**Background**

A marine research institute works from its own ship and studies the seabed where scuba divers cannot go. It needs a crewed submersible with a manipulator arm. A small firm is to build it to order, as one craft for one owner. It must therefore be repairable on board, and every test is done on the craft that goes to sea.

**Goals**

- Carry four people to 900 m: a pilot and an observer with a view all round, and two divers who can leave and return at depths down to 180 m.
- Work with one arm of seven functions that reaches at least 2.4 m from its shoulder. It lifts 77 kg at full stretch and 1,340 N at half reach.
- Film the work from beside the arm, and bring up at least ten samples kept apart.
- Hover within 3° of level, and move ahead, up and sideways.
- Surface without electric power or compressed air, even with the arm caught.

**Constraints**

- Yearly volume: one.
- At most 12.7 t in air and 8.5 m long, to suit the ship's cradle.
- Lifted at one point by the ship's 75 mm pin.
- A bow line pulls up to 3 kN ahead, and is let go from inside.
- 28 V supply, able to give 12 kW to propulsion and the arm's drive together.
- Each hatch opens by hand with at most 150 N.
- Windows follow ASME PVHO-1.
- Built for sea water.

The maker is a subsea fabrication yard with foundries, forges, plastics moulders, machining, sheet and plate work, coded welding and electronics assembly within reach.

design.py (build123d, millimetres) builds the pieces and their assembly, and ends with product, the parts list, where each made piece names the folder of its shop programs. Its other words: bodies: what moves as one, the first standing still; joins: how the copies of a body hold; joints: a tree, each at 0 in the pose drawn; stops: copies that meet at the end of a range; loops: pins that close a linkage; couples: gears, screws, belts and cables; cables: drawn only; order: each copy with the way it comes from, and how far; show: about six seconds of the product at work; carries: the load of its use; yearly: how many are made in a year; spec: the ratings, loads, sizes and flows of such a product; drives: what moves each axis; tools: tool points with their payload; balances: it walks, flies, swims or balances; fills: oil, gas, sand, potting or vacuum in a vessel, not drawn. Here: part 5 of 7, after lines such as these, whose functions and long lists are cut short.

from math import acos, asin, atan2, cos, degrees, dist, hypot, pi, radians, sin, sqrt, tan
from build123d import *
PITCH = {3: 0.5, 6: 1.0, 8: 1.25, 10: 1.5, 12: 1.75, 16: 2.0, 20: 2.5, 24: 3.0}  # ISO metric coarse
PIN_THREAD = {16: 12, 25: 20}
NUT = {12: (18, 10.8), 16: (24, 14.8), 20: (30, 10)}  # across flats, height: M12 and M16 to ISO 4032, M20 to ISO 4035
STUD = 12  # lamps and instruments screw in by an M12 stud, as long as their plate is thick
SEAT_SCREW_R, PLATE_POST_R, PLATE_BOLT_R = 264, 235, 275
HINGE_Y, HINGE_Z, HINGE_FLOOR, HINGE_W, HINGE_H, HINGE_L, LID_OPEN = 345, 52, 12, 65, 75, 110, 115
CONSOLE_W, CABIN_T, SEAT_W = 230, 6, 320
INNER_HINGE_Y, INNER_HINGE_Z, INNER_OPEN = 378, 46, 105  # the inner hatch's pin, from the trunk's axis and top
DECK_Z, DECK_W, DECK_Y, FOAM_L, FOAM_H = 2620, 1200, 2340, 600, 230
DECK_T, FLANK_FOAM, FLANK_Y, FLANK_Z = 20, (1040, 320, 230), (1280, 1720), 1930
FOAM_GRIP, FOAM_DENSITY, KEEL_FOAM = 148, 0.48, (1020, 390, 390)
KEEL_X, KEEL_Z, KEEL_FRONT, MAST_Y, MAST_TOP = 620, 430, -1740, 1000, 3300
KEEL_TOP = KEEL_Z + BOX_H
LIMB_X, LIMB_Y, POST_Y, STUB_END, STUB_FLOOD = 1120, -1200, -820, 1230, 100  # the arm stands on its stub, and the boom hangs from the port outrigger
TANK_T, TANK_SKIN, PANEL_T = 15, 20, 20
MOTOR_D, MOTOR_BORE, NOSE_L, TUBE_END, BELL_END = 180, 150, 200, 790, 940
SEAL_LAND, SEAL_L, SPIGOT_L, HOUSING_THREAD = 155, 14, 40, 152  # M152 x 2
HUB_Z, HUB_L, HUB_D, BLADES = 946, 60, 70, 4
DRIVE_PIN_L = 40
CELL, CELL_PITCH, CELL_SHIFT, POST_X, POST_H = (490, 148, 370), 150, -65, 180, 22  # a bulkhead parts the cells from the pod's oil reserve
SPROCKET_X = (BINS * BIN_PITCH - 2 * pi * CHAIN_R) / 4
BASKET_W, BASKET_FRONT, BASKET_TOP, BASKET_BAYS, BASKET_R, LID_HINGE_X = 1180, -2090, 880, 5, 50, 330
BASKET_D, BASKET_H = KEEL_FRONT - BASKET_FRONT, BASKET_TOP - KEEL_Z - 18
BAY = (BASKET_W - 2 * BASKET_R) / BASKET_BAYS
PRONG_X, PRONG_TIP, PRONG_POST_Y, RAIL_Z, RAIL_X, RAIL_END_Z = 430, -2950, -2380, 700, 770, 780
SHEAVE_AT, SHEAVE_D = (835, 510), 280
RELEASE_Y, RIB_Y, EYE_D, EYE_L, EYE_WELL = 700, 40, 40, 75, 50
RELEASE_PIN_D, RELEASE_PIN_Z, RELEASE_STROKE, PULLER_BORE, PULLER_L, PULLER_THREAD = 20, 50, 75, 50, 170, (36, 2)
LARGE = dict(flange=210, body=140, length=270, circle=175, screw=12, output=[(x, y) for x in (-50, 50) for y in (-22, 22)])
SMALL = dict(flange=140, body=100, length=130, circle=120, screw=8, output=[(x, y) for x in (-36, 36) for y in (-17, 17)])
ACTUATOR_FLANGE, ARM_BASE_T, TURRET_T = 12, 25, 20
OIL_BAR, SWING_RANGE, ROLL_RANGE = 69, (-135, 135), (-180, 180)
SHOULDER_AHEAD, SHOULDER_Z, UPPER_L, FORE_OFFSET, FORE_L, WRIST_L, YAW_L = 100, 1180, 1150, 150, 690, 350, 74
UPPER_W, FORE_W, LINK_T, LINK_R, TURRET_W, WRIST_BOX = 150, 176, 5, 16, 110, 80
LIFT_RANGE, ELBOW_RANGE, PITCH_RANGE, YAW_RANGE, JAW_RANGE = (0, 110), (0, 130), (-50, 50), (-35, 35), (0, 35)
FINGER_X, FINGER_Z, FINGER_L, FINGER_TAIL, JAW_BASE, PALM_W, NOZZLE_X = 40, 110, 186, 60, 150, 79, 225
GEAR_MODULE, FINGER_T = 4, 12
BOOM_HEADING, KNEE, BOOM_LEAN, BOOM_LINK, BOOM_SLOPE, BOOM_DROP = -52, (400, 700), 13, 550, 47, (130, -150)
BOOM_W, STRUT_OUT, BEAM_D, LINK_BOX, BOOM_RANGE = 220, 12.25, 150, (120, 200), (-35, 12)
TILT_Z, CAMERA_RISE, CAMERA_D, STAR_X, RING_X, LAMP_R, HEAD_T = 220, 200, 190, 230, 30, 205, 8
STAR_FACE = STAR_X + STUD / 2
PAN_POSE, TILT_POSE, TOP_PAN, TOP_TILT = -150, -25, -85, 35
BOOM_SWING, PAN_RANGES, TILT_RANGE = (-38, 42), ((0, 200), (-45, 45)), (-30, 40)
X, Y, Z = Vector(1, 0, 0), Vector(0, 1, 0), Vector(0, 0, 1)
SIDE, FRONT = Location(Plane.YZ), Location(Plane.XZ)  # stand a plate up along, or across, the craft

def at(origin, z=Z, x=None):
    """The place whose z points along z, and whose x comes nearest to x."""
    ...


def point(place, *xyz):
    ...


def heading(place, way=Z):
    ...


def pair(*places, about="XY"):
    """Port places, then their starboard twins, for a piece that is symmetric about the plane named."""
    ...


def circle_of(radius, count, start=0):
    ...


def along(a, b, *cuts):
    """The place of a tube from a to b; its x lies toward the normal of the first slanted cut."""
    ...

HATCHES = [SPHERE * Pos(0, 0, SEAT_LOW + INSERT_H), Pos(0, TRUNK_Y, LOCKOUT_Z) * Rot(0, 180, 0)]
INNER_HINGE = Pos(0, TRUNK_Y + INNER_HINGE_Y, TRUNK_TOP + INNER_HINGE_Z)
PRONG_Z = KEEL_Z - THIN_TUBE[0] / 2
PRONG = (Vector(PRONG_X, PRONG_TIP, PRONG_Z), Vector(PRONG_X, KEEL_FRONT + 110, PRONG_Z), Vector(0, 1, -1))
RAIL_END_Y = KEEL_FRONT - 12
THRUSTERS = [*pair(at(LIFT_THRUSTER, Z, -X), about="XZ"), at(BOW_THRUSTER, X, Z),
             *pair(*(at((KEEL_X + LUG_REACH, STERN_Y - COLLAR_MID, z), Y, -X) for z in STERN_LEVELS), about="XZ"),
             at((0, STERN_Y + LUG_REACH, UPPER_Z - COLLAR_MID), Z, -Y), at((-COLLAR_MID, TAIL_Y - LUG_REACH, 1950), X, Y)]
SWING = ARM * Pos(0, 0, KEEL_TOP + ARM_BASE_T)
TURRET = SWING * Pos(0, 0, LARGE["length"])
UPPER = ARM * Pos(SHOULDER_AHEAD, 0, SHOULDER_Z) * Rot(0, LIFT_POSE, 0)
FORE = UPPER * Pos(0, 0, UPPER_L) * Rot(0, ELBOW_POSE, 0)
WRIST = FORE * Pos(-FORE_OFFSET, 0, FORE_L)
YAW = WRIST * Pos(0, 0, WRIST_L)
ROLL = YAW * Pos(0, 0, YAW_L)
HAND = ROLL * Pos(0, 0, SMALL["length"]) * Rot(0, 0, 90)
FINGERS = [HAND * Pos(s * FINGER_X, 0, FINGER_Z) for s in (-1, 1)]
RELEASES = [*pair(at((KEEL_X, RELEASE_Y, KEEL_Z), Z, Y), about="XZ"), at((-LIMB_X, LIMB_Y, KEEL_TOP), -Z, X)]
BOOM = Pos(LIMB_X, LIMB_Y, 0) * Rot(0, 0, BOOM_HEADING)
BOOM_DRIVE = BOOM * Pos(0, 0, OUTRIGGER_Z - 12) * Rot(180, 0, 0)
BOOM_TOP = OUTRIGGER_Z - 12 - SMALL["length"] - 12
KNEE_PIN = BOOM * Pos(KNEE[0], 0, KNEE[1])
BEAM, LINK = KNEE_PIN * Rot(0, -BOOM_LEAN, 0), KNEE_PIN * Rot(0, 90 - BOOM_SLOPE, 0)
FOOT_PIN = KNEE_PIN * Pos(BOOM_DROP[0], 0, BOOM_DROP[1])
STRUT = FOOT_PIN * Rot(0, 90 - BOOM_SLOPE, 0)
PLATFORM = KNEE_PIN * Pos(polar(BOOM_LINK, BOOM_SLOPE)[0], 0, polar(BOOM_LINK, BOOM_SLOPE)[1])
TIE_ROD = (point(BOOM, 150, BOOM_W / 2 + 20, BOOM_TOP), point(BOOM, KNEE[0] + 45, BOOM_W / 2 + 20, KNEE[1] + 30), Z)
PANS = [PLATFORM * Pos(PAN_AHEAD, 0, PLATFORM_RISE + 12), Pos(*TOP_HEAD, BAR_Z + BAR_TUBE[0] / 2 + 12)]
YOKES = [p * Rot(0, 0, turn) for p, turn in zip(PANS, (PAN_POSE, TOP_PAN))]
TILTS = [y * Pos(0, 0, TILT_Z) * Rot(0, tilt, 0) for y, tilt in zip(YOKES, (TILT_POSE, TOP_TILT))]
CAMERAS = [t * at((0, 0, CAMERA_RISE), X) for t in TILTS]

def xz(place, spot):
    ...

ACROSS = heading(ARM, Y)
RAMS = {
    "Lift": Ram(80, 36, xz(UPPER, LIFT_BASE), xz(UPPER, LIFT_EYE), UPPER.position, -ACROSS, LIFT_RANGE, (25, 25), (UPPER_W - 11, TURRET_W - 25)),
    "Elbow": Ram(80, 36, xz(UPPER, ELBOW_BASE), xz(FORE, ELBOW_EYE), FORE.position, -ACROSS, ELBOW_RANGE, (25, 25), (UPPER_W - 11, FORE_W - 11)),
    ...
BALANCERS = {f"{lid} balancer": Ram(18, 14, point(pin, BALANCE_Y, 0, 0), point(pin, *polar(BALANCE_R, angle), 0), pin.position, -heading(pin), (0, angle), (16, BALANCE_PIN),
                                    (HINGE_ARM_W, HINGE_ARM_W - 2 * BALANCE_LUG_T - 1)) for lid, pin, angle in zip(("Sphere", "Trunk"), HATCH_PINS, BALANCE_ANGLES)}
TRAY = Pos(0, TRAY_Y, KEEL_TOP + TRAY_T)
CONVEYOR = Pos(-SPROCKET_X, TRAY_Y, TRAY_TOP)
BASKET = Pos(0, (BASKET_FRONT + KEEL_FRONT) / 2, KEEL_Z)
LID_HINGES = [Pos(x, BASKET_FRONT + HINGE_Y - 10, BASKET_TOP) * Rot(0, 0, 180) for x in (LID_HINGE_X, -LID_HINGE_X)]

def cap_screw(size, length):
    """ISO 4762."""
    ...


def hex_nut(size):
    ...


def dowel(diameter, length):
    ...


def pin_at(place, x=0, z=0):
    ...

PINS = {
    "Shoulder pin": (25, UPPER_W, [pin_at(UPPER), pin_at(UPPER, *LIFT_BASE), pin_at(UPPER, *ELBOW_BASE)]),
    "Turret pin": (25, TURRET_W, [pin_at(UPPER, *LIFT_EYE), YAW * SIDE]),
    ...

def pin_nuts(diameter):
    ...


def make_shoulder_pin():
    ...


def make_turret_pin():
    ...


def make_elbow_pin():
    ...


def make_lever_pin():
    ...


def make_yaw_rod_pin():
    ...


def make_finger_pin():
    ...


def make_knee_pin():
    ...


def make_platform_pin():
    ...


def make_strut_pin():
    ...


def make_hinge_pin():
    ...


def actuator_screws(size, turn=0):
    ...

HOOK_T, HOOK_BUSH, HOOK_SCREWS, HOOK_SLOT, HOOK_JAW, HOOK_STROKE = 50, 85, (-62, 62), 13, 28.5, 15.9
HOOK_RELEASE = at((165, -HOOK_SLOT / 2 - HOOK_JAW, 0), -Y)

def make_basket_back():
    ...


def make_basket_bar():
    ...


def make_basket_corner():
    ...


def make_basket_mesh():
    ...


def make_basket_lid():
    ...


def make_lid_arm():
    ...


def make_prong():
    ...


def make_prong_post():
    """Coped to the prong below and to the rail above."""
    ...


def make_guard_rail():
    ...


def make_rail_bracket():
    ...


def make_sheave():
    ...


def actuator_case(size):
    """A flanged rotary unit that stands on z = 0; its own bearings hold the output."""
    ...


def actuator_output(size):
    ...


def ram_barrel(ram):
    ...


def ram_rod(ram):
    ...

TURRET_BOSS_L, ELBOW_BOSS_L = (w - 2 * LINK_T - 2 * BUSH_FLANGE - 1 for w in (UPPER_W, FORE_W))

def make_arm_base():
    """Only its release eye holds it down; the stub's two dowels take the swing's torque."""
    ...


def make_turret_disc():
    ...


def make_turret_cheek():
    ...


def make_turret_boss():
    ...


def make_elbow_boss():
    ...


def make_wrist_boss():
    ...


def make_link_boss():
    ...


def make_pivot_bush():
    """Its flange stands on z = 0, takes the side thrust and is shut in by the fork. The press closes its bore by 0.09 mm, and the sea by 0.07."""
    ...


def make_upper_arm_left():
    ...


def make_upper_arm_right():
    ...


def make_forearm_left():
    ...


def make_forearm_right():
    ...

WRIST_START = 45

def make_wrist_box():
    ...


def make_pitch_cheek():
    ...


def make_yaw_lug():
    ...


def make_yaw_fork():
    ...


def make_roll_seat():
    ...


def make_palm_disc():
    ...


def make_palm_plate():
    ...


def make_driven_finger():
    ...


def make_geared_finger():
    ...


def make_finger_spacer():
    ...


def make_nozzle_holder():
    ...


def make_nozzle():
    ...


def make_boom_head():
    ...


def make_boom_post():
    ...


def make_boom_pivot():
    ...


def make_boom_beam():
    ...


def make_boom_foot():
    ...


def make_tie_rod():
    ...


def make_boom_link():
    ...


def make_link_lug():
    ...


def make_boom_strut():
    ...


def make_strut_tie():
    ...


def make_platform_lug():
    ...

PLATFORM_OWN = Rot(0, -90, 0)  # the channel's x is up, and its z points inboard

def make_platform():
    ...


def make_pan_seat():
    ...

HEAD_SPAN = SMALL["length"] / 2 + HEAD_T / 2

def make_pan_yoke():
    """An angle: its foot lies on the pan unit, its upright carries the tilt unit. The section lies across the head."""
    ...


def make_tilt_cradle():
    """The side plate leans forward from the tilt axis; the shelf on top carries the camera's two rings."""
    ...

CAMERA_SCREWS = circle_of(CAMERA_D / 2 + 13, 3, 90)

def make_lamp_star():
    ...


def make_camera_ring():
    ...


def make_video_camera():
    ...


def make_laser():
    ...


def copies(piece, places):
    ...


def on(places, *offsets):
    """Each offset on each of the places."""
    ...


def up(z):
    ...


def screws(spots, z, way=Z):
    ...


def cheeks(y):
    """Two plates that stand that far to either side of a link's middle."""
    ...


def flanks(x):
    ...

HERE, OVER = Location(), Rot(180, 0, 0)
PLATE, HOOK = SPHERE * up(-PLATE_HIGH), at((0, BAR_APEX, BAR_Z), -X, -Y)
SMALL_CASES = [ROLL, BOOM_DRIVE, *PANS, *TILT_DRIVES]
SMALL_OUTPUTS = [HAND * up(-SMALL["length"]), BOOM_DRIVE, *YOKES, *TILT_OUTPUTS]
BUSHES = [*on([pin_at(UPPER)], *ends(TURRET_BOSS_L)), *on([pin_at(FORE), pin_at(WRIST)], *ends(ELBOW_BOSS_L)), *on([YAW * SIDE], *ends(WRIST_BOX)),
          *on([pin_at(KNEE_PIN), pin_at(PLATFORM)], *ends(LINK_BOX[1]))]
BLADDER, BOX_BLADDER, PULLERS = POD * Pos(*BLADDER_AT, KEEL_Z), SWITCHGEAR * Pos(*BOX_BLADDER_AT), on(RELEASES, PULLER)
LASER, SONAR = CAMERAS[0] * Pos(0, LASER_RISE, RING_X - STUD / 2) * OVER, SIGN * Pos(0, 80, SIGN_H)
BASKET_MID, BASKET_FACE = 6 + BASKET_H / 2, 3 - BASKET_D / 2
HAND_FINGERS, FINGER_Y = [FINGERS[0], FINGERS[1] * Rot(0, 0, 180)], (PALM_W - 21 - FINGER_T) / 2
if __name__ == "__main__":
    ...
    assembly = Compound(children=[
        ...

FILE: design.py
        BASKET * Pos(0, BASKET_D / 2 - 2, BASKET_MID) * FRONT * make_basket_back(),  # Basket back-1
        *copies(make_basket_corner(), pair(BASKET * Pos(BASKET_W / 2 - BASKET_R, BASKET_R - BASKET_D / 2, BASKET_MID))),  # Basket corner
        *copies(make_basket_bar(), [*(BASKET * Pos((k - BASKET_BAYS / 2) * BAY, BASKET_FACE, 6) for k in range(1, BASKET_BAYS)), *pair(BASKET * at((BASKET_W / 2 - 3, BASKET_D / 2 - 29, 6), Z, Y), about="XZ")]),  # Basket bar
        *copies(make_basket_mesh(), [*(BASKET * Pos((k + 0.5 - BASKET_BAYS / 2) * BAY, BASKET_FACE + 4.5, BASKET_MID) * FRONT for k in range(BASKET_BAYS)), *on([BASKET * Pos(0, 20, BASKET_MID)], *flanks(BASKET_W / 2 - 7.5))]),  # Basket mesh
        BASKET * up(BASKET_H + 20) * make_basket_lid(),  # Basket lid-1
        *copies(make_lid_arm(), on(LID_HINGES, Pos(0, HINGE_Y, HINGE_Z) * SIDE)),  # Lid arm
        *copies(make_prong(), pair(along(*PRONG), about="XZ")),  # Prong
        *copies(make_prong_post(), pair(Pos(PRONG_X, PRONG_POST_Y, PRONG_Z), about="XZ")),  # Prong post
        HERE * make_guard_rail(),  # Guard rail-1
        *copies(make_rail_bracket(), pair(Pos(0, KEEL_FRONT - 6) * FRONT)),  # Rail bracket
        *copies(make_sheave(), pair(at((SHEAVE_AT[0], RAIL_END_Y, SHEAVE_AT[1]), -Y), about="XZ")),  # Sheave

        Pos(-LIMB_X, LIMB_Y, KEEL_TOP + ARM_BASE_T / 2) * make_arm_base(),  # Arm base-1
        SWING * actuator_case(LARGE),  # Swing actuator case-1
        SWING * actuator_output(LARGE),  # Swing actuator output-1
        *copies(cap_screw(12, 30), on([SWING], *screws(actuator_screws(LARGE), ACTUATOR_FLANGE))),  # Swing screw
        TURRET * up(TURRET_T / 2) * make_turret_disc(),  # Turret disc-1
        *copies(cap_screw(12, 35), on([TURRET], *screws(LARGE["output"], TURRET_T))),  # Turret screw
        *copies(make_turret_cheek(), on([TURRET], *cheeks(TURRET_W / 2 - 6))),  # Turret cheek

        pin_at(UPPER) * up(-TURRET_BOSS_L / 2) * make_turret_boss(),  # Turret boss-1
        UPPER * cheeks(UPPER_W / 2)[0] * make_upper_arm_left(),  # Upper arm left-1
        UPPER * cheeks(UPPER_W / 2)[1] * make_upper_arm_right(),  # Upper arm right-1
        *copies(make_elbow_boss(), on([pin_at(FORE), pin_at(WRIST)], up(-ELBOW_BOSS_L / 2))),  # Elbow boss
        FORE * cheeks(FORE_W / 2)[0] * make_forearm_left(),  # Forearm left-1
        FORE * cheeks(FORE_W / 2)[1] * make_forearm_right(),  # Forearm right-1
        WRIST * up(WRIST_START) * make_wrist_box(),  # Wrist box-1
        YAW * SIDE * up(-WRIST_BOX / 2) * make_wrist_boss(),  # Wrist boss-1
        *copies(make_pitch_cheek(), on([WRIST], *cheeks(WRIST_BOX / 2 + 5))),  # Pitch cheek
        *copies(make_yaw_lug(), on([WRIST], *flanks(WRIST_BOX / 2 + 5))),  # Yaw lug
        *copies(make_yaw_fork(), on([YAW], *flanks(TURRET_W / 2 - 5))),  # Yaw fork
        YAW * up(YAW_L - 6) * make_roll_seat(),  # Roll seat-1
        *copies(actuator_case(SMALL), SMALL_CASES),  # Actuator case
        *copies(actuator_output(SMALL), SMALL_OUTPUTS),  # Actuator output
        *copies(cap_screw(8, 20), on([*SMALL_CASES, CONVEYOR], *screws(actuator_screws(SMALL), ACTUATOR_FLANGE))),  # Flange screw
        *copies(cap_screw(8, 20), [p for out, t in zip(SMALL_OUTPUTS, (10, 12, *[HEAD_T] * 4)) for p in on([out], *screws(SMALL["output"], SMALL["length"] + t))]),  # Output screw
        HAND * up(5) * make_palm_disc(),  # Palm disc-1
        *copies(make_palm_plate(), on([HAND], *cheeks(PALM_W / 2 - 5))),  # Palm plate
        *copies(make_driven_finger(), on(HAND_FINGERS[:1], *cheeks(FINGER_Y))),  # Driven finger
        *copies(make_geared_finger(), on(HAND_FINGERS[1:], *cheeks(FINGER_Y))),  # Geared finger
        *copies(make_finger_spacer(), on(HAND_FINGERS, at((-15, FINGER_T / 2 - FINGER_Y, 130), Y))),  # Finger spacer
        pin_at(FINGERS[0], 0, -FINGER_TAIL) * up(-27.5) * dowel(16, 55),  # Jaw rod pin-1
        HAND * up(5) * make_nozzle_holder(),  # Nozzle holder-1
        HAND * Pos(NOZZLE_X, 0, -40) * make_nozzle(),  # Nozzle-1
        RAMS["Lift"].barrel * ram_barrel(RAMS["Lift"]),  # Lift barrel-1
        RAMS["Lift"].tip * ram_rod(RAMS["Lift"]),  # Lift rod-1
        RAMS["Elbow"].barrel * ram_barrel(RAMS["Elbow"]),  # Elbow barrel-1
        RAMS["Elbow"].tip * ram_rod(RAMS["Elbow"]),  # Elbow rod-1
        RAMS["Pitch"].barrel * ram_barrel(RAMS["Pitch"]),  # Pitch barrel-1
        RAMS["Pitch"].tip * ram_rod(RAMS["Pitch"]),  # Pitch rod-1
        RAMS["Yaw"].barrel * ram_barrel(RAMS["Yaw"]),  # Yaw barrel-1
        RAMS["Yaw"].tip * ram_rod(RAMS["Yaw"]),  # Yaw rod-1
        RAMS["Jaw"].barrel * ram_barrel(RAMS["Jaw"]),  # Jaw barrel-1
        RAMS["Jaw"].tip * ram_rod(RAMS["Jaw"]),  # Jaw rod-1
        RAMS["Boom"].barrel * ram_barrel(RAMS["Boom"]),  # Boom barrel-1
        RAMS["Boom"].tip * ram_rod(RAMS["Boom"]),  # Boom rod-1
        *copies(make_pivot_bush(), BUSHES),  # Pivot bush
        *copies(make_shoulder_pin(), PINS["Shoulder pin"][2]),  # Shoulder pin
        *copies(make_turret_pin(), PINS["Turret pin"][2]),  # Turret pin
        *copies(make_elbow_pin(), PINS["Elbow pin"][2]),  # Elbow pin
        *copies(make_lever_pin(), PINS["Lever pin"][2]),  # Lever pin
        *copies(make_yaw_rod_pin(), PINS["Yaw rod pin"][2]),  # Yaw rod pin
        *copies(make_finger_pin(), PINS["Finger pin"][2]),  # Finger pin
        *copies(make_knee_pin(), PINS["Knee pin"][2]),  # Knee pin
        *copies(make_platform_pin(), PINS["Platform pin"][2]),  # Platform pin
        *copies(make_strut_pin(), PINS["Strut pin"][2]),  # Strut pin
        *copies(make_hinge_pin(), PINS["Hinge pin"][2]),  # Hinge pin
        *copies(hex_nut(20), pin_nuts(25)),  # Large pin nut
        *copies(hex_nut(12), pin_nuts(16)),  # Small pin nut

        Pos(LIMB_X, LIMB_Y, KEEL_TOP) * make_boom_pivot(),  # Boom pivot-1
        BOOM * up(KEEL_TOP + 13) * make_boom_post(),  # Boom post-1
        BOOM * up(BOOM_TOP + 6) * make_boom_head(),  # Boom head-1
        BEAM * make_boom_beam(),  # Boom beam-1
        *copies(make_boom_foot(), on([KNEE_PIN], *cheeks(BOOM_W / 2 + 6))),  # Boom foot
        along(*TIE_ROD) * make_tie_rod(),  # Tie rod-1
        LINK * up(-40) * make_boom_link(),  # Boom link-1
        *copies(make_link_boss(), on([pin_at(KNEE_PIN), pin_at(PLATFORM)], up(-LINK_BOX[1] / 2))),  # Link boss
        *copies(make_link_lug(), on([LINK], *cheeks(WRIST_BOX / 2 + 5))),  # Link lug
        *copies(make_boom_strut(), [STRUT * Pos(0, s * (BOOM_W / 2 + STRUT_OUT + 12.5), -28) for s in (1, -1)]),  # Boom strut
        *copies(make_strut_tie(), [STRUT * at((0, -BOOM_W / 2 - STRUT_OUT, z), Y) for z in (150, 420)]),  # Strut tie
        *copies(make_platform_lug(), on([PLATFORM], *cheeks(BOOM_W / 2 + 6))),  # Platform lug
        PLATFORM * PLATFORM_OWN * make_platform(),  # Platform-1
        PANS[0] * up(-6) * make_pan_seat(),  # Pan seat-1
        *copies(make_pan_yoke(), on(YOKES, SIDE)),  # Pan yoke
        *copies(make_tilt_cradle(), on(TILTS, cheeks(HEAD_SPAN + HEAD_T / 2)[0])),  # Tilt cradle
        *copies(make_lamp_star(), on(CAMERAS, up(STAR_X))),  # Lamp star
        *copies(make_camera_ring(), on(CAMERAS, up(RING_X))),  # Camera ring
        *copies(make_video_camera(), CAMERAS),  # Video camera
        *copies(cap_screw(8, 20), on(CAMERAS, *screws(CAMERA_SCREWS, STAR_FACE + 10))),  # Camera screw
        LASER * make_laser(),  # Laser-1
    ])


# ---------------------------------------------------------------- product
def named(text):
    """'Mast 1-2, Lift eye' gives Mast-1, Mast-2 and Lift eye-1."""
    names = []
    for entry in text.split(", "):
        name = entry.rstrip("0123456789-")
        span = (entry[len(name):] or "1").split("-")
        names += [f"{name.strip()}-{k}" for k in range(int(span[0]), int(span[-1]) + 1)]
    return names


def xyz(v):
    return [round(c, 4) + 0.0 for c in Vector(v)]


def thread(size, start, way, length, male=False, pitch=None):
    return {"male": male, "d": size, "pitch": pitch or PITCH[size], "from": xyz(start), "to": xyz(Vector(start) + Vector(way) * length)}


def unit(name, material, finish, grams, stud=None, **more):
    """A bought unit; stud is the size and length of the thread that it screws in by."""
    threads = {"threads": [thread(stud[0], (0, 0, 0), -Z, stud[1], True)]} if stud else {}
    return {"bought": name, "material": material, "finish": finish, "grams": grams, **threads, **more}


ALLOY, SHEET, STAINLESS = "aluminium 6061-T6", "aluminium 5052-H32", "stainless steel 316"
HULL = "aluminium 5083"  # an annealed marine alloy, which loses no strength at a weld
BARE, GREY, DARK, YELLOW = "aluminium", "#c9c4bc paint", "#332c2a paint", "#f2b200 paint"
MADE = [
    (ALLOY, BARE, "Keel beam, Cross beam, Deck stub, Mast, Tank stub, Pedestal leg, Pedestal bearer, Pedestal ring, Upper longeron, Lower longeron, Stern cross, "
                  "Stern upright, Tail boom, Tail post, Tail stay, Upper node, Lower node, Rack post, Rack arm, Rack rail, Cylinder cradle, Lift sole, Lift web, Lift eye, Antenna base, "
                  "Foot step, Outrigger, Outrigger shelf, Bow pod, Deck post, Hatch seat, Hatch retainer, Trunk dog ring, Hatch, Hinge bracket, Hatch arm, "
                  "Penetration plate, Plate retainer, Floor post, Viewport retainer, Mating ring, Chamber saddle, Deck saddle, Foam deck, "
                  "Thruster nose, Motor tube, Thruster bell, Shroud liner, Shroud spider, Thruster collar, Outrigger lug, Bow lug, Stern lug, Port skid lid, "
                  "Starboard skid lid, Switchgear base, Hydraulic shelf, Manifold, Tray floor, Tray post, Tray top, Drive sprocket, Conveyor shaft, Idler sprocket, "
                  "Hose rack, Basket floor, Basket rim, Basket bar, Lid arm, Prong, Prong post, Rail bracket, Arm base, Turret disc, Turret cheek, "
                  "Turret boss, Elbow boss, Boom pivot, Boom post, Band lug, Switchgear rail, Chamber hanger, Plenum inlet, Plenum outlet, Arm stub, Arm bearer, Release block, Plug bracket, "
                  "Upper arm left, Upper arm right, Forearm left, Forearm right, Longeron plug, Inner retainer, Hatch bracket, Hatch lug, "
                  "Inner hatch arm, Inner hatch lug, Inner hatch grip"),
    (HULL, BARE, "Port shell, Starboard shell, Chamber head, Trunk, Viewport boss"),
    (SHEET, BARE, "Lift cap, Tank skin, Tank wall, Tank roof, Tank nose, Tank floor, Tank end, Cabin floor, Fore floor, Seat shell, Seat leg, Inner hatch, Bench, Wall board, "
                  "Belly plate, Stub fairing, Switchgear cover, Plenum, Basket back, Basket corner, Basket mesh, Basket lid"),
    ("aluminium 6061-T4", DARK, "Stern guard, Whisker, Fender loop"), ("aluminium 6061-T4", BARE, "Guard rail"),
    (ALLOY, DARK, "Bar middle, Bar port, Bar starboard, Bar side, Bar brace, Hoop front, Hoop side, Bar node, Bar foot, Head seat, Stern rail, "
                  "Tow hook, Hook cap, Lamp tab, Wrist box, Pitch cheek, Yaw lug, Yaw fork, Roll seat, Palm disc, Palm plate, Nozzle holder, Boom head, Boom foot, "
                  "Tie rod, Boom link, Link lug, Boom strut, Strut tie, Platform lug, Lamp star, Camera ring, Wrist boss, Link boss, Pan seat"),
    (SHEET, DARK, "Console, Console back, Name board, Bow plate, Boom beam, Platform, Pan yoke, Tilt cradle"),
    (SHEET, YELLOW, "Shroud"), (SHEET, "#c0281e paint", "Emergency panel"), (SHEET, "#2e7d4a paint", "Oxygen panel"),
    (STAINLESS, "stainless steel", "Battery box, Battery end, Battery ledge, Battery rib, Battery lid, Release eye, Dog shaft, Dog collar, Dog rod, Dog handle, Propeller shaft, Idler axle, Driven finger, Geared finger, Finger spacer, " + ", ".join(PINS)),
    ("PP", "#3a322e plastic", "Nose panel, Fore panel, Middle panel, Aft panel, Return panel"),
    ("ABS", "#d8d0c4 plastic", "Port skid, Starboard skid"), ("PC", "clear", "Hatch gasket, Plate gasket"), ("PA12", "black plastic", "Propeller, Hook bush"),
    ("acrylic", "clear", "Viewport window, Inner window, Bin base, Bin tube, Nozzle"), ("phenolic laminate", "#8a5a32 plastic", "Pivot bush"),
    ("rubber NBR", "black rubber", "Battery gasket, Cover gasket, Inner hatch seal"), ("FR4", "green", "Valve board"),
]
# Every screw and nut goes in with a thread-locking sealant, which also shuts the tapped holes of tanks and housings.
SCREWS = {"M3x8": "Board screw", "M6x16": "Cabin screw", "M6x20": "Motor screw, Spider screw, Release pump screw", "M8x10": "Pivot screw", "M8x12": "Fuse screw", "M8x16": "Cover screw",
          "M8x20": "Viewport screw, Skid screw, Flange screw, Output screw, Camera screw, Rim screw", "M8x25": "Ledge screw", "M8x35": "Panel screw", "M10x25": "Pump screw, Switchgear screw",
          "M10x30": "Retainer screw, Floor screw, Idler screw", "M10x40": "Hook screw", "M10x130": "Manifold screw", "M12x25": "Foot screw, Battery bolt", "M12x30": "Tray screw, Swing screw",
          "M12x35": "Turret screw", "M12x40": "Hatch screw", "M12x160": "Foam bolt, Flank bolt", "M16x45": "Pod eye screw", "M16x50": "Pedestal bolt"}
FASTENERS = {"Collar screw": "ISO4026 M12x20", "Dog screw": "ISO4026 M8x10", "Jack screw": "ISO4026 M10x35", "Port plug": "ISO4026 M12x10", "Drive pin": f"ISO2338 6x{DRIVE_PIN_L}",
             "Jaw rod pin": "ISO2338 16x55", "Propeller nut": "ISO7040 M16", "Large pin nut": "ISO4035 M20", "Small pin nut": "ISO4032 M12",
             "Block screw": "ISO10642 M10x30", "Arm eye screw": "ISO10642 M16x45", "Release dowel": "ISO2338 10x20", "Balancer pin": "ISO2338 10x40",
             **{name: f"ISO4762 {size}" for size, names in SCREWS.items() for name in names.split(", ")}}
STANDARD = {"Bearing inner ring": "BEARING 6205", "Bearing outer ring": "BEARING 6205", "Hatch seal": "ORING 566x6", "Dog seal": "ORING 31x3",
            "Viewport seal": "ORING 317x5", "Inner window seal": "ORING 251x5", "Housing seal": "ORING 150x3"}
BLACK, STEEL, HOSE = "black paint", "stainless steel", "#6a4a2a plastic"
MOTOR, SWINGER, ROTARY = "DC gear motor 28 V 930 W 550 rpm, for running in oil", "helical rotary actuator 69 bar 270 deg 600 N m", "hydraulic rotary actuator 69 bar 100 N m"
INDEXER, RELEASE = "slow hydraulic gear motor 69 bar 60 N m", "spring-return air cylinder 145 bar, bore 22, plunger 12, stroke 15.9"
PIN_PULLER = f"subsea spring-return hydraulic cylinder 350 bar, bore {PULLER_BORE}, through rod {RELEASE_PIN_D}, stroke {RELEASE_STROKE}"


def output_threads(size):
    return [thread(size["screw"], (*p, size["length"]), -Z, 15.5) for p in size["output"]]


def cylinder(name, ram):
    title = f"hydraulic cylinder 69 bar, bore {ram.bore}, rod {ram.rod}, stroke {ram.stroke}"
    return {f"{name} barrel": unit(title, ALLOY, BLACK, round(ram.bore * ram.closed * 0.085, -1)), f"{name} rod": unit(title, STAINLESS, "chrome", round(ram.rod**2 * ram.closed * 0.0035, -1))}


def gas_spring(name, kind):
    title = f"subsea stainless gas spring 14/28, damped, {kind}, stroke {BALANCERS[name].stroke}"
    return {f"{name} barrel": unit(title, STAINLESS, STEEL, 520), f"{name} rod": unit(title, STAINLESS, "chrome", 250)}


def foam_unit(form, litres):
    return unit(f"syntactic foam for 1000 m, {FOAM_DENSITY} kg/L, {form}", "foam", YELLOW, round(litres * FOAM_DENSITY) * 1000)


def foam_block(*size):
    return foam_unit("block {} x {} x {}".format(*size), size[0] * size[1] * size[2] / 1e6)


def potting(form, grams):
    return unit(f"polysulphide potting compound, {form}", "rubber NBR", "black rubber", grams)


BY_STUD = (STUD, STUD)
UNITS = {
    # The hemispheres are cast and annealed to order by an acrylic caster; no machine of this shop takes them.
    "Upper hemisphere": unit("cast acrylic hemisphere 1473 x 127, hatch opening 603.9", "acrylic", "clear", 555000),
    "Lower hemisphere": unit("cast acrylic hemisphere 1473 x 127, plate opening 550.8", "acrylic", "clear", 565000),
    "Hatch bed": potting("bed 660", 780), "Plate bed": potting("bed 610", 740), "Hatch edge seal": potting("fillet 750", 260), "Plate edge seal": potting("fillet 690", 180),
    "Air cylinder": unit("hoop-wrapped aluminium air cylinder 80 L 200 bar with regulating valve", ALLOY, "#b89a5a paint", 64000),
    "Oxygen cylinder": unit("hoop-wrapped aluminium oxygen cylinder 50 L 200 bar with valve", ALLOY, "#6e5648 paint", 44000),
    "Blow cylinder": unit("hoop-wrapped aluminium air cylinder 105 L 200 bar with regulating valve", ALLOY, BLACK, 84000),
    "Trim tank": unit("aluminium trim flask 28 L 200 bar with flood valve", ALLOY, GREY, 30000),
    "Rack band": unit("worm-drive band clip 25 wide", STAINLESS, STEEL, 330, flexible=True), "Trim band": unit("worm-drive band clip 25 wide, short", STAINLESS, STEEL, 200, flexible=True),
    "Upper canister band": unit("worm-drive band clip 25 x 1110", STAINLESS, STEEL, 180, flexible=True),
    "Lower canister band": unit("worm-drive band clip 25 x 970", STAINLESS, STEEL, 160, flexible=True),
    "Blow band": unit("worm-drive band clip 25 x 1050", STAINLESS, STEEL, 170, flexible=True), "Panel washer": unit("penny washer 8.4 x 40 x 2", STAINLESS, STEEL, 19),
    "Antenna": unit("VHF antenna and beacon, pressure-proof", "PA6", "white plastic", 1500, BY_STUD),
    "Vent valve": unit("ballast vent valve, air to open, spring to shut", STAINLESS, STEEL, 3200, (24, TANK_SKIN)),
    "Pinger": unit("tracking pinger and telephone transducer 28 V", ALLOY, BLACK, 11000, (16, TANK_SKIN)),
    "Penetrator": unit("bulkhead cable penetrator M24 with face O-ring, 100 bar", STAINLESS, STEEL, 900, (24, 26)),
    "Gas penetrator": unit("bulkhead gas penetrator M24, four ways, with face O-ring and hull valves, 200 bar", STAINLESS, STEEL, 900, (24, 26)),
    "Oil penetrator": unit("bulkhead hydraulic penetrator M24, two ways, with face O-ring and hull valves, 350 bar", STAINLESS, STEEL, 900, (24, 26)),
    "Pod socket": unit("wet-mate pull-apart bulkhead receptacle M24, one pole 500 A, 100 bar", STAINLESS, STEEL, 600, (24, 26)),
    "Pod plug": unit("wet-mate pull-apart bulkhead plug M24 with a floating contact, one pole 500 A, 100 bar", STAINLESS, STEEL, 650, (24, 26)),
    "Release cylinder": unit(PIN_PULLER, STAINLESS, STEEL, 2700, threads=[thread(PULLER_THREAD[0], (0, 0, 0), -Z, 18, True, PULLER_THREAD[1])]),
    "Release pin": unit(PIN_PULLER, "stainless steel 17-4PH", STEEL, 1000),
    "Release pump": unit("hydraulic hand pump 350 bar, 1.6 mL a stroke, 0.5 L, with relief valve and a pinned three-way selector", ALLOY, "#c0281e paint", 2400),
    "Hose cutter": unit("subsea spring-return hydraulic guillotine 350 bar, 50 kN, gate 26 x 144", STAINLESS, STEEL, 4400, BY_STUD),
    "Connector": unit("underwater bulkhead connector M16 with face O-ring, 2 pole 60 A, keyed", STAINLESS, "black rubber", 160, (16, 12)),
    "Cushion": unit("seat cushion 310 x 330 x 60", "foam", "#2a4a8a plastic", 700),
    "Lap belt": unit("lap belt 50 wide with a stainless buckle", "PA6", "black plastic", 250, flexible=True),
    "Lid catch": unit("indexing plunger M12 with a 6 mm pin and a rest position", STAINLESS, STEEL, 80, BY_STUD),
    "Thruster switch": unit("toggle switch on-off-on 28 V 5 A", STAINLESS, STEEL, 30, (12, CABIN_T + 20)),
    "Stop button": unit("emergency stop button, latching, 28 V 10 A", "PA6", "red plastic", 80, (16, CABIN_T + 30)),
    "Joystick": unit("hand controller with 16 three-way switches and a speed knob, 28 V", "PA6", "black plastic", 450, (16, CABIN_T + 20)),
    "Monitor": unit("video and sonar monitor with switch and breaker panel, 28 V 25 W", "ABS", "black plastic", 1900, (16, 8)),
    "Flowmeter": unit("oxygen regulator and flowmeter 0-5 L/min", "acrylic", "clear", 220, (16, 8)),
    "Scrubber": unit("CO2 scrubber canister with 28 V 10 W fan", STAINLESS, STEEL, 9500, (16, 8)),
    "Board spacer": unit("spacer M3 x 10, male and female", "brass C360", "brass", 2, threads=[thread(3, (0, 0, 0), -Z, 6, True), thread(3, (0, 0, 10), -Z, 8)]),
    # Dived with four aboard, the craft weighs what it displaces within the trim tanks' 56 L, and floats within 2 degrees of level.
    "Foam block": foam_block(DECK_W, FOAM_L, FOAM_H), "Flank foam": foam_block(*FLANK_FOAM), "Keel foam": foam_block(*KEEL_FOAM), "Belly foam": foam_unit("block cut to the belly", 507),
    "Port skid foam": foam_unit("block cut to the port skid", 163), "Starboard skid foam": foam_unit("block cut to the starboard skid", 131),
    "Panel valve": unit("self-venting panel ball valve 1/4 in 200 bar", STAINLESS, STEEL, 260, (16, 11)), "Gauge": unit("oxygen gauge 63 mm 0-250 bar", STAINLESS, STEEL, 180, (16, 11)),
    "Blow valve": unit("three-way panel ball valve 1/4 in 200 bar, shut in the middle, not self-venting", STAINLESS, STEEL, 300, (16, 11)),
    "Handset": unit("sound-powered telephone handset", "ABS", "black plastic", 600, (16, 8)),
    "Canister": unit("pressure-proof emergency battery 28 V 60 Ah with 10 A fuse", ALLOY, GREY, 68000),
    "Sonar": unit("scanning sonar head with compass and CTD probe, 28 V 20 W", ALLOY, BLACK, 7500, (8, 8)),
    "Hook release": unit(RELEASE, STAINLESS, STEEL, 410, (20, HOOK_JAW)), "Hook plunger": unit(RELEASE, STAINLESS, STEEL, 80),
    "Arc lamp": unit("underwater arc lamp 28 V 400 W", ALLOY, YELLOW, 3800, BY_STUD), "Strobe": unit("underwater flash 28 V 30 W", ALLOY, "#9a5a28 paint", 2900, BY_STUD),
    "Quarter lamp": unit("underwater lamp on a stalk 28 V 150 W", ALLOY, GREY, 3000, BY_STUD), "Work lamp": unit("underwater lamp 28 V 100 W", ALLOY, BLACK, 1100, BY_STUD),
    "Motor case": unit(MOTOR, "mild steel S235", BLACK, 11500), "Motor rotor": unit(MOTOR, "steel C45", "steel", 5200),
    "Shaft seal": unit("rotary lip seal 25 x 47 x 7 with a stainless spring, 5 bar", "rubber FKM", "black rubber", 30),
    "Thruster compensator": unit("spring-loaded rolling-diaphragm oil compensator 0.7 L, 0.5 bar, on a hollow stud with face O-ring", "acetal (POM)", "black plastic", 700, (16, 20)),
    "Fill valve": unit("flush self-sealing oil fill valve M12", STAINLESS, STEEL, 10, (12, 14)),
    "Cell": unit("lead-acid cell 2 V 1150 Ah, oil-compensated", "PP", "black plastic", 82000, threads=[thread(8, (s * POST_X, 0, CELL[2] + POST_H), -Z, 12) for s in (1, -1)]),
    "Main fuse": unit("bolted fuse 500 A 80 V", "copper", "copper", 150), "Anode": unit("zinc anode 2.3 kg", "zinc", "zinc", 2300, BY_STUD),
    "Oil bladder": unit("bladder compensator 8 L on a hollow stud, with a vent for the cells' gas", "rubber NBR", "black rubber", 9000, BY_STUD),
    "Box bladder": unit("flat bladder compensator 3 L", "rubber NBR", "black rubber", 3500, BY_STUD),
    "Contactor": unit("reversing contactor with a breaker adjustable from 50 to 80 A, 28 V 100 A", "bakelite", "black plastic", 1300, (10, 12)),
    "Master contactor": unit("master contactor 28 V 500 A, with a 100 A breaker for the control rail", "bakelite", "black plastic", 1500, (10, 12)),
    "Valve": unit("submersible four-way closed-centre cartridge valve, two coils of 28 V 20 W", STAINLESS, BLACK, 780, (20, 14)),
    "Relief valve": unit("cartridge relief valve, set to 69 bar", STAINLESS, STEEL, 420, (24, 14)),
    "Spill valve": unit("submersible servo spill valve 28 V 5 W", STAINLESS, BLACK, 440, (24, 14)),
    "Hydraulic pump": unit("oil-filled motor pump 28 V 1.5 kW, 69 bar 9.5 L/min", ALLOY, GREY, 42000),
    "Suction pump": unit("hydraulic suction pump 51 mm", ALLOY, GREY, 14000),
    "Filter": unit("oil and water filter, 1.7 bar differential", ALLOY, BARE, 3500, BY_STUD),
    "Compensator": unit("bladder compensator and reservoir 5 L", "rubber NBR", "black rubber", 7500, BY_STUD),
    "Bin chain": unit("titanium conveyor chain with 12 carriers", "titanium grade 2", "titanium", 7800),
    "Conveyor motor case": unit(INDEXER, STAINLESS, STEEL, 3300), "Conveyor motor rotor": unit(INDEXER, STAINLESS, STEEL, 1100),
    "Still camera": unit("35 mm still camera in a housing, 28 V", ALLOY, YELLOW, 14000, BY_STUD), "Sheave": unit("housed cable pulley 280", ALLOY, GREY, 6500, BY_STUD),
    "Swing actuator case": unit(SWINGER, ALLOY, BLACK, 13000), "Swing actuator output": unit(SWINGER, STAINLESS, STEEL, 5000, threads=output_threads(LARGE)),
    "Actuator case": unit(ROTARY, ALLOY, BLACK, 2400), "Actuator output": unit(ROTARY, STAINLESS, STEEL, 1300, threads=output_threads(SMALL)),
    "Video camera": unit("underwater video camera with dome port and four lamp outlets, 28 V 15 W", ALLOY, BLACK, 15000),
    "Laser": unit("housed red laser pair 2 mW, 28 V", ALLOY, GREY, 3200, BY_STUD),
    **{name: piece for k, ram in RAMS.items() for name, piece in cylinder(k, ram).items()},
    **gas_spring("Sphere balancer", "pulling 1750 to 2200 N"), **gas_spring("Trunk balancer", "pushing 1900 to 2450 N"),
}
PIECES = {**{name: {"folder": name.lower().replace(" ", "_"), "material": material, "finish": finish} for material, finish, names in MADE for name in names.split(", ")},
          **{name: {"bought": size, "material": STAINLESS, "finish": STEEL} for name, size in FASTENERS.items()}, **{name: {"bought": size} for name, size in STANDARD.items()}, **UNITS}
for name, (d, grip, _) in PINS.items():
    PIECES[name]["threads"] = [thread(PIN_THREAD[d], (0, 0, s * grip / 2), s * Z, NUT[PIN_THREAD[d]][1] + 2, True) for s in (1, -1)]
PIECES["Thruster nose"]["threads"] = [thread(HOUSING_THREAD, (0, 0, NOSE_L + SEAL_L + 4), Z, SPIGOT_L - SEAL_L - 4, True, 2)]
PIECES["Thruster bell"]["threads"] = [thread(HOUSING_THREAD, (0, 0, TUBE_END - SEAL_L - 4), -Z, SPIGOT_L - SEAL_L - 4, True, 2)]
PIECES["Motor tube"]["threads"] = [thread(HOUSING_THREAD, (0, 0, z + s * SEAL_L), s * Z, SPIGOT_L - SEAL_L, False, 2) for z, s in ((NOSE_L, 1), (TUBE_END, -1))]
PIECES["Floor post"]["threads"] = [thread(10, (0, 0, -10), -Z, 20, True)]
PIECES["Penetration plate"]["threads"] = [thread(10, (*p, 0), -Z, 22) for p in circle_of(PLATE_POST_R, 6, 30)]

PIN_NAMES = {d: [f"{name}-{k + 1}" for name, (size, _, places) in PINS.items() if size == d for k in range(len(places))] for d in PIN_THREAD}


def nuts_of(pin):
    d = PINS[pin.split("-")[0]][0]
    k = 2 * PIN_NAMES[d].index(pin)
    return named(f"{'Large' if d == 25 else 'Small'} pin nut {k + 1}-{k + 2}")


def pinned(text):
    return [copy for pin in named(text) for copy in (pin, *nuts_of(pin))]


def share(k, count):
    """The numbers of the k-th lot of that many copies."""
    return f"{count * (k - 1) + 1}-{count * k}"


NINE, RAM_HOSTS = range(1, len(THRUSTERS) + 1), {"Lift": ("upper arm", "turret"), "Elbow": ("upper arm", "forearm"), "Pitch": ("forearm", "wrist"),
                                                 "Yaw": ("wrist", "yaw fork"), "Jaw": ("hand", "driven finger"), "Boom": ("boom", "boom link"),
                                                 "Sphere balancer": ("frame", "sphere hatch"), "Trunk balancer": ("frame", "trunk hatch")}
HEADS, LIDS, LATCHES = ("boom", "top"), ("sphere", "trunk"), ("port pod release", "starboard pod release", "arm release")
BODIES = {
    "frame": named("Keel beam"),
    "pod": named("Battery box, Battery end 1-3, Battery rib 1-4, Battery gasket, Battery lid, Battery bolt 1-6, Cell 1-14, Main fuse, Fuse screw 1-2, Oil bladder, Anode 1-2, "
                 "Pod socket 1-2, Release eye 1-2, Pod eye screw 1-2, Battery ledge 1-2, Rim screw 1-10, Ledge screw 1-16"),
    "arm base": named("Arm base, Release eye 3, Arm eye screw, Swing actuator case, Swing screw 1-4"),
    **{latch: named(f"Release pin {k}") for k, latch in enumerate(LATCHES, 1)},
    "turret": named("Swing actuator output, Turret disc, Turret screw 1-4, Turret cheek 1-2, Turret boss, Pivot bush 1-2") + pinned("Turret pin"),
    "upper arm": named("Upper arm left, Upper arm right, Elbow boss, Pivot bush 3-4") + pinned("Shoulder pin 1-3"),
    "forearm": named("Forearm left, Forearm right") + pinned("Elbow pin 1-4"),
    "wrist": named("Wrist box, Pitch cheek 1-2, Yaw lug 1-2, Elbow boss 2, Wrist boss, Pivot bush 5-8") + pinned("Lever pin 1-2"),
    "yaw fork": named("Yaw fork 1-2, Roll seat, Actuator case, Flange screw 1-4") + pinned("Turret pin 2, Yaw rod pin"),
    "hand": named("Actuator output, Output screw 1-4, Palm disc, Palm plate 1-2, Nozzle holder, Nozzle") + pinned("Finger pin 1-3"),
    "driven finger": named("Driven finger 1-2, Finger spacer, Jaw rod pin"),
    "geared finger": named("Geared finger 1-2, Finger spacer 2"),
    "boom": named("Actuator output 2, Output screw 5-8, Boom head, Boom post, Boom beam, Boom foot 1-2, Tie rod") + pinned("Knee pin, Platform pin, Strut pin"),
    "boom link": named("Boom link, Link boss 1-2, Link lug 1-2, Pivot bush 9-12") + pinned("Lever pin 3"),
    "boom struts": named("Boom strut 1-2, Strut tie 1-2"),
    "platform": named("Platform, Pan seat, Platform lug 1-2, Actuator case 3, Flange screw 9-12") + pinned("Platform pin 2, Strut pin 2"),
    **{f"{head} yoke": named(f"Actuator output {k + 2}, Output screw {share(k + 2, 4)}, Pan yoke {k}, Actuator case {k + 4}, Flange screw {share(k + 4, 4)}") for k, head in enumerate(HEADS, 1)},
    **{f"{head} camera": named(f"Actuator output {k + 4}, Output screw {share(k + 4, 4)}, Tilt cradle {k}, Lamp star {k}, Camera ring {k}, Video camera {k}, "
                               f"Camera screw {share(k, 3)}, Work lamp {share(k, 4)}" + ", Laser" * (k == 1)) for k, head in enumerate(HEADS, 1)},
    **{f"{name.lower()} {part}": named(f"{name} {part}") for name in RAM_HOSTS for part in ("barrel", "rod")},
    **{f"propeller {k}": named(f"Motor rotor {k}, Propeller shaft {k}, Drive pin {share(k, 2)}, Bearing inner ring {share(k, 2)}, Propeller {k}, Propeller nut {k}") for k in NINE},
    **{f"{lid} hatch": named(f"Hatch {k}, Hatch arm {k}, Hatch screw {share(k, 2)}, Hatch lug {share(k, 2)}, Balancer pin {k}") for k, lid in enumerate(LIDS, 1)},
    **{f"{lid} dog": named(f"Dog shaft {k}, Dog seal {k}, Dog collar {k}, Dog rod {k}, Dog handle {k}, Dog screw {share(k, 2)}, Jack screw {share(k, 2)}") for k, lid in enumerate(LIDS, 1)},
    "drive sprocket": named("Drive sprocket, Conveyor shaft, Conveyor motor rotor"),
    "idler sprocket": named("Idler sprocket"),
    "basket lid": named("Basket lid, Lid arm 1-2"),
    "inner hatch": named("Inner hatch, Inner hatch arm, Inner hatch grip"),
    "tow hook": named("Tow hook, Hook cap, Hook screw 1-2, Hook release"),
    "tow release": named("Hook plunger"),
}

# Each entry joins two lists: the copies of the longer one are dealt out evenly to those of the shorter.
JOINED = {
    "weld": [
        ("Cross beam 1-4", "Keel beam 1"), ("Cross beam 1-4", "Keel beam 2"), ("Deck stub 1-3, Arm stub", "Keel beam 1-2"), ("Mast 1-2", "Keel beam 1-2"), ("Cross beam 5-6", "Mast 1"),
        ("Cross beam 5-6", "Mast 2"), ("Tank stub 1-4", "Mast 1-2"), ("Tank stub 1-4", "Tank wall 1-2"), ("Pedestal leg 1-2", "Cross beam 3"), ("Pedestal leg 1-2", "Pedestal bearer 1-2"),
        ("Pedestal bearer 1-2", "Cross beam 5"), ("Pedestal bearer 1-2", "Pedestal ring"), ("Upper longeron 1-2", "Tank end 1-2"), ("Upper longeron 1-2", "Upper node 1-2"),
        ("Longeron plug 1-2", "Lower longeron 1-2"),
        ("Lower longeron 1-2", "Mast 1-2"), ("Lower longeron 1-2", "Lower node 1-2"), ("Upper node 1-2", "Stern cross"), ("Stern upright 1-2", "Upper node 1-2"),
        ("Stern upright 1-2", "Lower node 1-2"), ("Tail boom 1-2", "Lower node 1-2"), ("Tail boom 1-2", "Lower node 3"), ("Lower node 3-4", "Tail post"), ("Tail stay 1-2", "Upper node 1-2"),
        ("Tail stay 1-2", "Lower node 4"), ("Stern guard 1-2", "Upper node 1-2"), ("Stern guard 1-2", "Lower node 1-2"), ("Stern rail 1-4", "Stern guard 1-2"), ("Stern rail 1-4", "Tank end 1-2"),
        ("Whisker", "Tank end 2"), ("Rack post 1-4", "Keel beam 1-2"), ("Rack post 1-4", "Rack arm 1-4"),
        ("Rack arm 1-4", "Rack rail 1-2"), ("Cylinder cradle 1-2", "Keel beam 1"), ("Cylinder cradle 1-2", "Keel beam 2"), ("Band lug 1-6", "Cylinder cradle 1-2"),
        ("Mast 1-2", "Lift sole"),
        ("Lift web 1-2, Lift cap 1-2, Lift eye", "Lift sole"), ("Lift web 1-2, Lift cap 1-2", "Lift eye"), ("Fender loop 1-4", "Lift cap 1-2"), ("Antenna base 1-2", "Lift cap 1-2"),
        *((f"Tank {part} 1-2", f"Tank {side} 1-2") for part in ("roof", "nose", "floor", "end") for side in ("skin", "wall")),
        ("Foot step 1-2", "Tank floor 1-2"), ("Outrigger 1-2", "Tank nose 1-2"), ("Outrigger 1-2", "Bow pod 1-2"), ("Outrigger 1-2", "Outrigger shelf 1-2"),
        ("Outrigger shelf 1-2", "Tank nose 1-2"), ("Mast 1-2", "Foam deck"), ("Chamber hanger 1-2", "Chamber saddle 1, Chamber saddle 3"), ("Chamber hanger 1-2", "Tank wall 1-2"),
        ("Deck post 1-2", "Outrigger shelf 1-2"), ("Deck post 1-2", "Deck stub 2-3"),
        ("Hatch bracket 1-2", "Hatch seat 1-2"), ("Hatch lug 1-4", "Hatch arm 1-2"),
        ("Port shell", "Starboard shell"), ("Chamber head 1-2, Trunk", "Port shell"), ("Chamber head 1-2, Trunk", "Starboard shell"),
        ("Viewport boss 1-2", "Port shell, Starboard shell"), ("Mating ring, Hatch seat 2", "Trunk"), ("Chamber saddle 1-4", "Port shell, Starboard shell"),
        ("Chamber saddle 1-4", "Lower longeron 1-2"), ("Deck saddle 1-2", "Port shell"), ("Deck saddle 1-2", "Starboard shell"), ("Deck saddle 1-2", "Foam deck"),
        ("Bench 1-2", "Port shell, Starboard shell"), ("Wall board", "Port shell"),
        ("Inner hatch lug 1-2", "Trunk"), ("Inner hatch arm, Inner hatch grip", "Inner hatch"),
        ("Bar port, Bar starboard", "Bar middle"), ("Bar port, Bar starboard", "Bar side 1-2"), ("Bar side 1-2", "Bar node 1-2"), ("Bar brace 1-2", "Bar node 1-2"),
        ("Bar brace 1-2", "Bar node 3-4"), ("Bar node 3-4", "Hoop front"), ("Hoop side 1-2", "Bar node 3-4"), ("Bar foot 1-4", "Bar node 1-2, Hoop side 1-2"), ("Name board", "Hoop front"),
        ("Head seat", "Bar starboard"), ("Lamp tab 1-7", "Bar brace 1-2, Bar port, Tank roof 1-2, Basket corner 1-2"),
        ("Shroud spider 1-9", "Shroud liner 1-9"), ("Shroud 1-9", "Shroud liner 1-9"),
        ("Outrigger lug 1-2, Bow lug, Stern lug 1-6", "Thruster collar 1-9"), ("Outrigger lug 1-2, Bow lug", "Outrigger 1-2, Pedestal ring"),
        ("Stern lug 1-4", "Stern upright 1-2"), ("Stern lug 5-6", "Stern cross, Tail post"),
        ("Port skid lid, Starboard skid lid", "Keel beam 1-2"), ("Port skid lid, Starboard skid lid", "Deck stub 1-3, Arm stub"),
        ("Deck stub 1-2", "Stub fairing"), ("Cross beam 1, Cross beam 3", "Belly plate"),
        ("Cross beam, Basket floor", "Bow plate"), ("Battery end 1-3", "Battery box"), ("Keel beam 1-2", "Switchgear rail 1-2"), ("Keel beam 1-2", "Hydraulic shelf"),
        ("Keel beam 1-2, Tray post 1-3", "Tray floor"), ("Plenum, Hose rack 1-2", "Tray top"), ("Plenum inlet, Plenum outlet", "Plenum"), ("Drive sprocket", "Conveyor shaft"),
        ("Basket back, Basket corner 1-2, Basket bar 1-6, Basket mesh 1-7, Prong 1-2", "Basket floor"), ("Basket back", "Cross beam"),
        ("Basket back, Basket corner 1-2, Basket bar 1-6, Basket mesh 1-7, Hinge bracket 1-2", "Basket rim"), ("Lid arm 1-2", "Basket lid"),
        ("Prong 1-2", "Cross beam"), ("Prong post 1-2", "Prong 1-2"), ("Prong post 1-2, Rail bracket 1-2", "Guard rail"), ("Rail bracket 1-2", "Keel beam 1-2"),
        ("Arm bearer 1-2", "Arm stub"), ("Lamp tab 8", "Deck stub 3"), ("Plug bracket", "Cross beam 4"), ("Battery rib 1-4", "Battery box"), ("Battery ledge 1-2", "Battery end 1-2"),
        ("Turret cheek 1-2", "Turret disc"), ("Turret cheek 1-2", "Turret boss"), ("Upper arm left", "Upper arm right"),
        ("Upper arm left, Upper arm right", "Elbow boss"), ("Forearm left", "Forearm right"), ("Pitch cheek 1-2, Yaw lug 1-2, Wrist boss", "Wrist box"), ("Pitch cheek 1-2", "Elbow boss 2"),
        ("Yaw fork 1-2", "Roll seat"), ("Palm plate 1-2", "Palm disc"), ("Palm plate 1-2", "Nozzle holder"), ("Driven finger 1-2, Geared finger 1-2", "Finger spacer 1-2"),
        ("Boom pivot", "Deck stub"), ("Boom post, Boom beam, Tie rod", "Boom head"), ("Boom foot 1-2", "Boom beam"),
        ("Tie rod", "Boom foot"), ("Link lug 1-2, Link boss 1-2", "Boom link"), ("Platform lug 1-2, Pan seat", "Platform"),
        ("Strut tie 1-2", "Boom strut 1"), ("Strut tie 1-2", "Boom strut 2"), ("Lamp star 1-2", "Tilt cradle 1-2"), ("Camera ring 1-2", "Tilt cradle 1-2"),
    ],
    "glue": [
        ("Upper hemisphere", "Lower hemisphere"), ("Cushion 1-4", "Seat shell 1-2"), ("Bin tube 1-12", "Bin base 1-12"), ("Nozzle", "Nozzle holder"),
        ("Hatch bed, Hatch edge seal", "Upper hemisphere"), ("Plate bed, Plate edge seal", "Lower hemisphere"), ("Inner hatch seal", "Trunk"), ("Hook bush 1-2", "Bar middle"),
        ("Belly foam, Port skid foam, Starboard skid foam", "Belly plate, Port skid, Starboard skid"),
        ("Lap belt 1-4", "Seat shell 1-2, Bench 1-2"),  # only against slipping: the loop carries the load
    ],

    "press": [
        ("Dog collar 1-2", "Dog shaft 1-2"), ("Drive pin 1-18", "Propeller shaft 1-9"), ("Release dowel 1-6", "Keel beam 1-2, Arm stub"), ("Hatch lug 1-4", "Balancer pin 1-2"),
        ("Bearing inner ring 1-18", "Propeller shaft 1-9"), ("Bearing outer ring 1-18", "Thruster bell 1-9"), ("Shaft seal 1-9", "Thruster bell 1-9"),
        ("Pivot bush 1-8", "Turret boss, Elbow boss 1-2, Wrist boss"), ("Pivot bush 9-12", "Link boss 1-2"),
    ],
    "clamp": [
        *((f"{gas} cylinder 1-4", f"Rack band {k}, Rack band {k + 3}") for gas in ("Air", "Oxygen") for k in (1, 2, 3)), *(("Blow cylinder 1-3", f"Blow band {share(k, 3)}") for k in (1, 2)),
        ("Band lug 1-6", "Blow band 1-6"), ("Trim band 1-4", "Trim tank 1-2"), ("Trim band 1-4", "Mast 1-2"),
        *(("Upper canister band 1-4, Lower canister band 1-4", held) for held in ("Canister 1-4", "Upper longeron 1-2, Lower longeron 1-2")),
    ],
    "rests": [("Bin base 1-12", "Bin chain"), ("Cell 1-14", "Battery box")],
}


def dealt(a, b):
    a, b = sorted((named(a), named(b)), key=len, reverse=True)
    return [(copy, b[k * len(b) // len(a)]) for k, copy in enumerate(a)]


def hinge(name, fixed, moving, place, axis, span=None, **more):
    return {"name": name, "type": "hinge", "on": fixed, "moves": moving, "at": xyz(place), "axis": xyz(axis), **({"range": list(span)} if span else {}), **more}


def frame_slide(name, place, travel, body=None, **more):
    return {"name": name, "type": "slide", "on": "frame", "moves": body or name, "at": xyz(place.position), "axis": xyz(heading(place)), "range": [0, travel], **more}


def jettison(name, body, *releases):
    """Once the pins of those releases are drawn, the body comes right away."""
    k = releases[0]
    return frame_slide(name, RELEASES[k - 1] * OVER, EYE_L + 15, body, after={LATCHES[n - 1]: RELEASE_STROKE for n in releases}, comes_out=True,
                       holds_by=named(f"Release pin {k}, Release eye {k}"))


def ram_joints(name, ram):
    low = name.lower()
    slide = {"name": f"{low} stroke", "type": "slide", "on": f"{low} barrel", "moves": f"{low} rod", "at": xyz(ram.eye), "axis": xyz(heading(ram.barrel)),
             "range": [round(ram.closed - ram.length, 1), round(ram.closed + ram.stroke - ram.length, 1)]}
    return [hinge(f"{low} trunnion", RAM_HOSTS[name][0], f"{low} barrel", ram.base, ram.axis), slide]


BOOM_ACROSS = -heading(BOOM, Y)
JOINTS = [
    *(frame_slide(latch, puller, RELEASE_STROKE) for latch, puller in zip(LATCHES, PULLERS)),
    jettison("pod drop", "pod", 1, 2), jettison("arm drop", "arm base", 3),
    hinge("swing", "arm base", "turret", SWING.position, Z, SWING_RANGE),
    hinge("lift", "turret", "upper arm", UPPER.position, ACROSS, LIFT_RANGE),
    hinge("elbow", "upper arm", "forearm", FORE.position, -ACROSS, ELBOW_RANGE),
    hinge("pitch", "forearm", "wrist", WRIST.position, ACROSS, PITCH_RANGE),
    hinge("yaw", "wrist", "yaw fork", YAW.position, heading(YAW, X), YAW_RANGE),
    hinge("roll", "yaw fork", "hand", ROLL.position, heading(ROLL), ROLL_RANGE),
    hinge("jaw", "hand", "driven finger", FINGERS[0].position, -heading(HAND, Y), JAW_RANGE),
    hinge("second finger", "hand", "geared finger", FINGERS[1].position, heading(HAND, Y), (JAW_RANGE[0] - 1, JAW_RANGE[1] + 1)),
    hinge("boom swing", "frame", "boom", BOOM_DRIVE.position, Z, BOOM_SWING),
    hinge("boom reach", "boom", "boom link", KNEE_PIN.position, BOOM_ACROSS, BOOM_RANGE),
    hinge("platform level", "boom link", "platform", PLATFORM.position, BOOM_ACROSS),
    hinge("strut foot", "boom", "boom struts", FOOT_PIN.position, BOOM_ACROSS),
    *(hinge(f"{head} pan", base, f"{head} yoke", pan.position, Z, span) for head, base, pan, span in zip(HEADS, ("platform", "frame"), PANS, PAN_RANGES)),
    *(hinge(f"{head} tilt", f"{head} yoke", f"{head} camera", tilt.position, heading(tilt, Y), (TILT_RANGE[0] - pose, TILT_RANGE[1] - pose)) for head,
        tilt, pose in zip(HEADS, TILTS, (TILT_POSE, TOP_TILT))),
    *(joint for name, ram in (RAMS | BALANCERS).items() for joint in ram_joints(name, ram)),
    *(hinge(f"propeller {k}", "frame", f"propeller {k}", point(t, 0, 0, HUB_Z), heading(t)) for k, t in enumerate(THRUSTERS, 1)),
    *(hinge(f"{lid} hatch", "frame", f"{lid} hatch", point(h, 0, HINGE_Y, HINGE_Z), -heading(h, X), (0, LID_OPEN), after={f"{lid} dog": 90}, holds_by=named(f"Jack screw {2 * k}, {ring}"))
      for k, (lid, h, ring) in enumerate(zip(LIDS, HATCHES, ("Hatch retainer", "Trunk dog ring")), 1)),
    *(hinge(f"{lid} dog", f"{lid} hatch", f"{lid} dog", h.position, heading(h)) for lid, h in zip(LIDS, HATCHES)),
    hinge("conveyor", "frame", "drive sprocket", CONVEYOR.position, Z),
    hinge("idler", "frame", "idler sprocket", point(TRAY, SPROCKET_X, 0, 0), Z),
    hinge("basket lid", "frame", "basket lid", point(LID_HINGES[0], 0, HINGE_Y, HINGE_Z), X, (0, LID_OPEN), holds_by="hand"),  # under water the hand is the arm's
    hinge("inner hatch", "frame", "inner hatch", INNER_HINGE.position, -X, (0, INNER_OPEN), holds_by="hand"),
    hinge("tow hook", "frame", "tow hook", HOOK.position, X, slack=True, holds_by="load"),
    {"name": "tow release", "type": "slide", "on": "tow hook", "moves": "tow release", "at": xyz((HOOK * HOOK_RELEASE).position), "axis": xyz(heading(HOOK * HOOK_RELEASE)), "range": [0, HOOK_STROKE]},
]
LOOPS = [*({"between": [f"{name.lower()} rod", RAM_HOSTS[name][1]], "at": xyz(ram.eye), "axis": xyz(ram.axis)} for name, ram in (RAMS | BALANCERS).items()),
         {"between": ["boom struts", "platform"], "at": xyz(xz(PLATFORM, BOOM_DROP)), "axis": xyz(BOOM_ACROSS)}]


def drive(joint, by, rated, speed, peak=None):
    return {"joint": joint, "by": named(by), "rated": rated, "peak": peak or rated, "speed": speed}


def ram_drive(joint, name, angle, speed):
    """The piston's force at 69 bar, less a tenth for friction, on its lever at the angle where the joint is asked most."""
    ram = RAMS[name]
    lever = (ram.eye - ram.pivot).rotate(Axis((0, 0, 0), ram.axis), angle)
    reach = lever.cross((ram.pivot + lever - ram.base).normalized()).length / 1000
    return drive(joint, f"{name} barrel, {name} rod", round(OIL_BAR / 10 * pi * ram.bore**2 / 4 * reach * 0.9), speed)


DRIVES = [
    drive("swing", "Swing actuator case, Swing actuator output", 600, 15), ram_drive("lift", "Lift", 61, 12), ram_drive("elbow", "Elbow", ELBOW_RANGE[1], 10),
    ram_drive("pitch", "Pitch", 0, 25), ram_drive("yaw", "Yaw", 0, 25), ram_drive("jaw", "Jaw", 0, 40), ram_drive("boom reach", "Boom", BOOM_RANGE[0], 10),
    drive("conveyor", "Conveyor motor case, Conveyor motor rotor", 60, 30), drive("tow release", "Hook release, Hook plunger", 3870, 100),
    *(drive(joint, f"Actuator case {k}, Actuator output {k}", 100, 60 if k == 1 else 20) for k, joint in enumerate(("roll", "boom swing", "boom pan", "top pan", "boom tilt", "top tilt"), 1)),
    *(drive(latch, f"Release cylinder {k}, Release pin {k}", newtons, 1) for k, (latch, newtons) in enumerate(zip(LATCHES, (19000, 19000, 38000)), 1)),
    *(drive(f"propeller {k}", f"Motor case {k}, Motor rotor {k}", 16, 3300, 20) for k in NINE),
]


def put(text, way=Z, travel=300, **more):
    return {"put": [text] if text[0] == "@" else named(text), "from": xyz(Vector(way).normalized()), "travel": travel, **more}


def moved(text, *path):
    return {"put": [text] if text[0] == "@" else named(text), "path": [xyz(move) for move in path]}


def one_by_one(text, ways, travel=300):
    return [put(name.replace("-", " "), way, travel) for name, way in zip(named(text), ways if isinstance(ways, list) else [ways] * 99)]
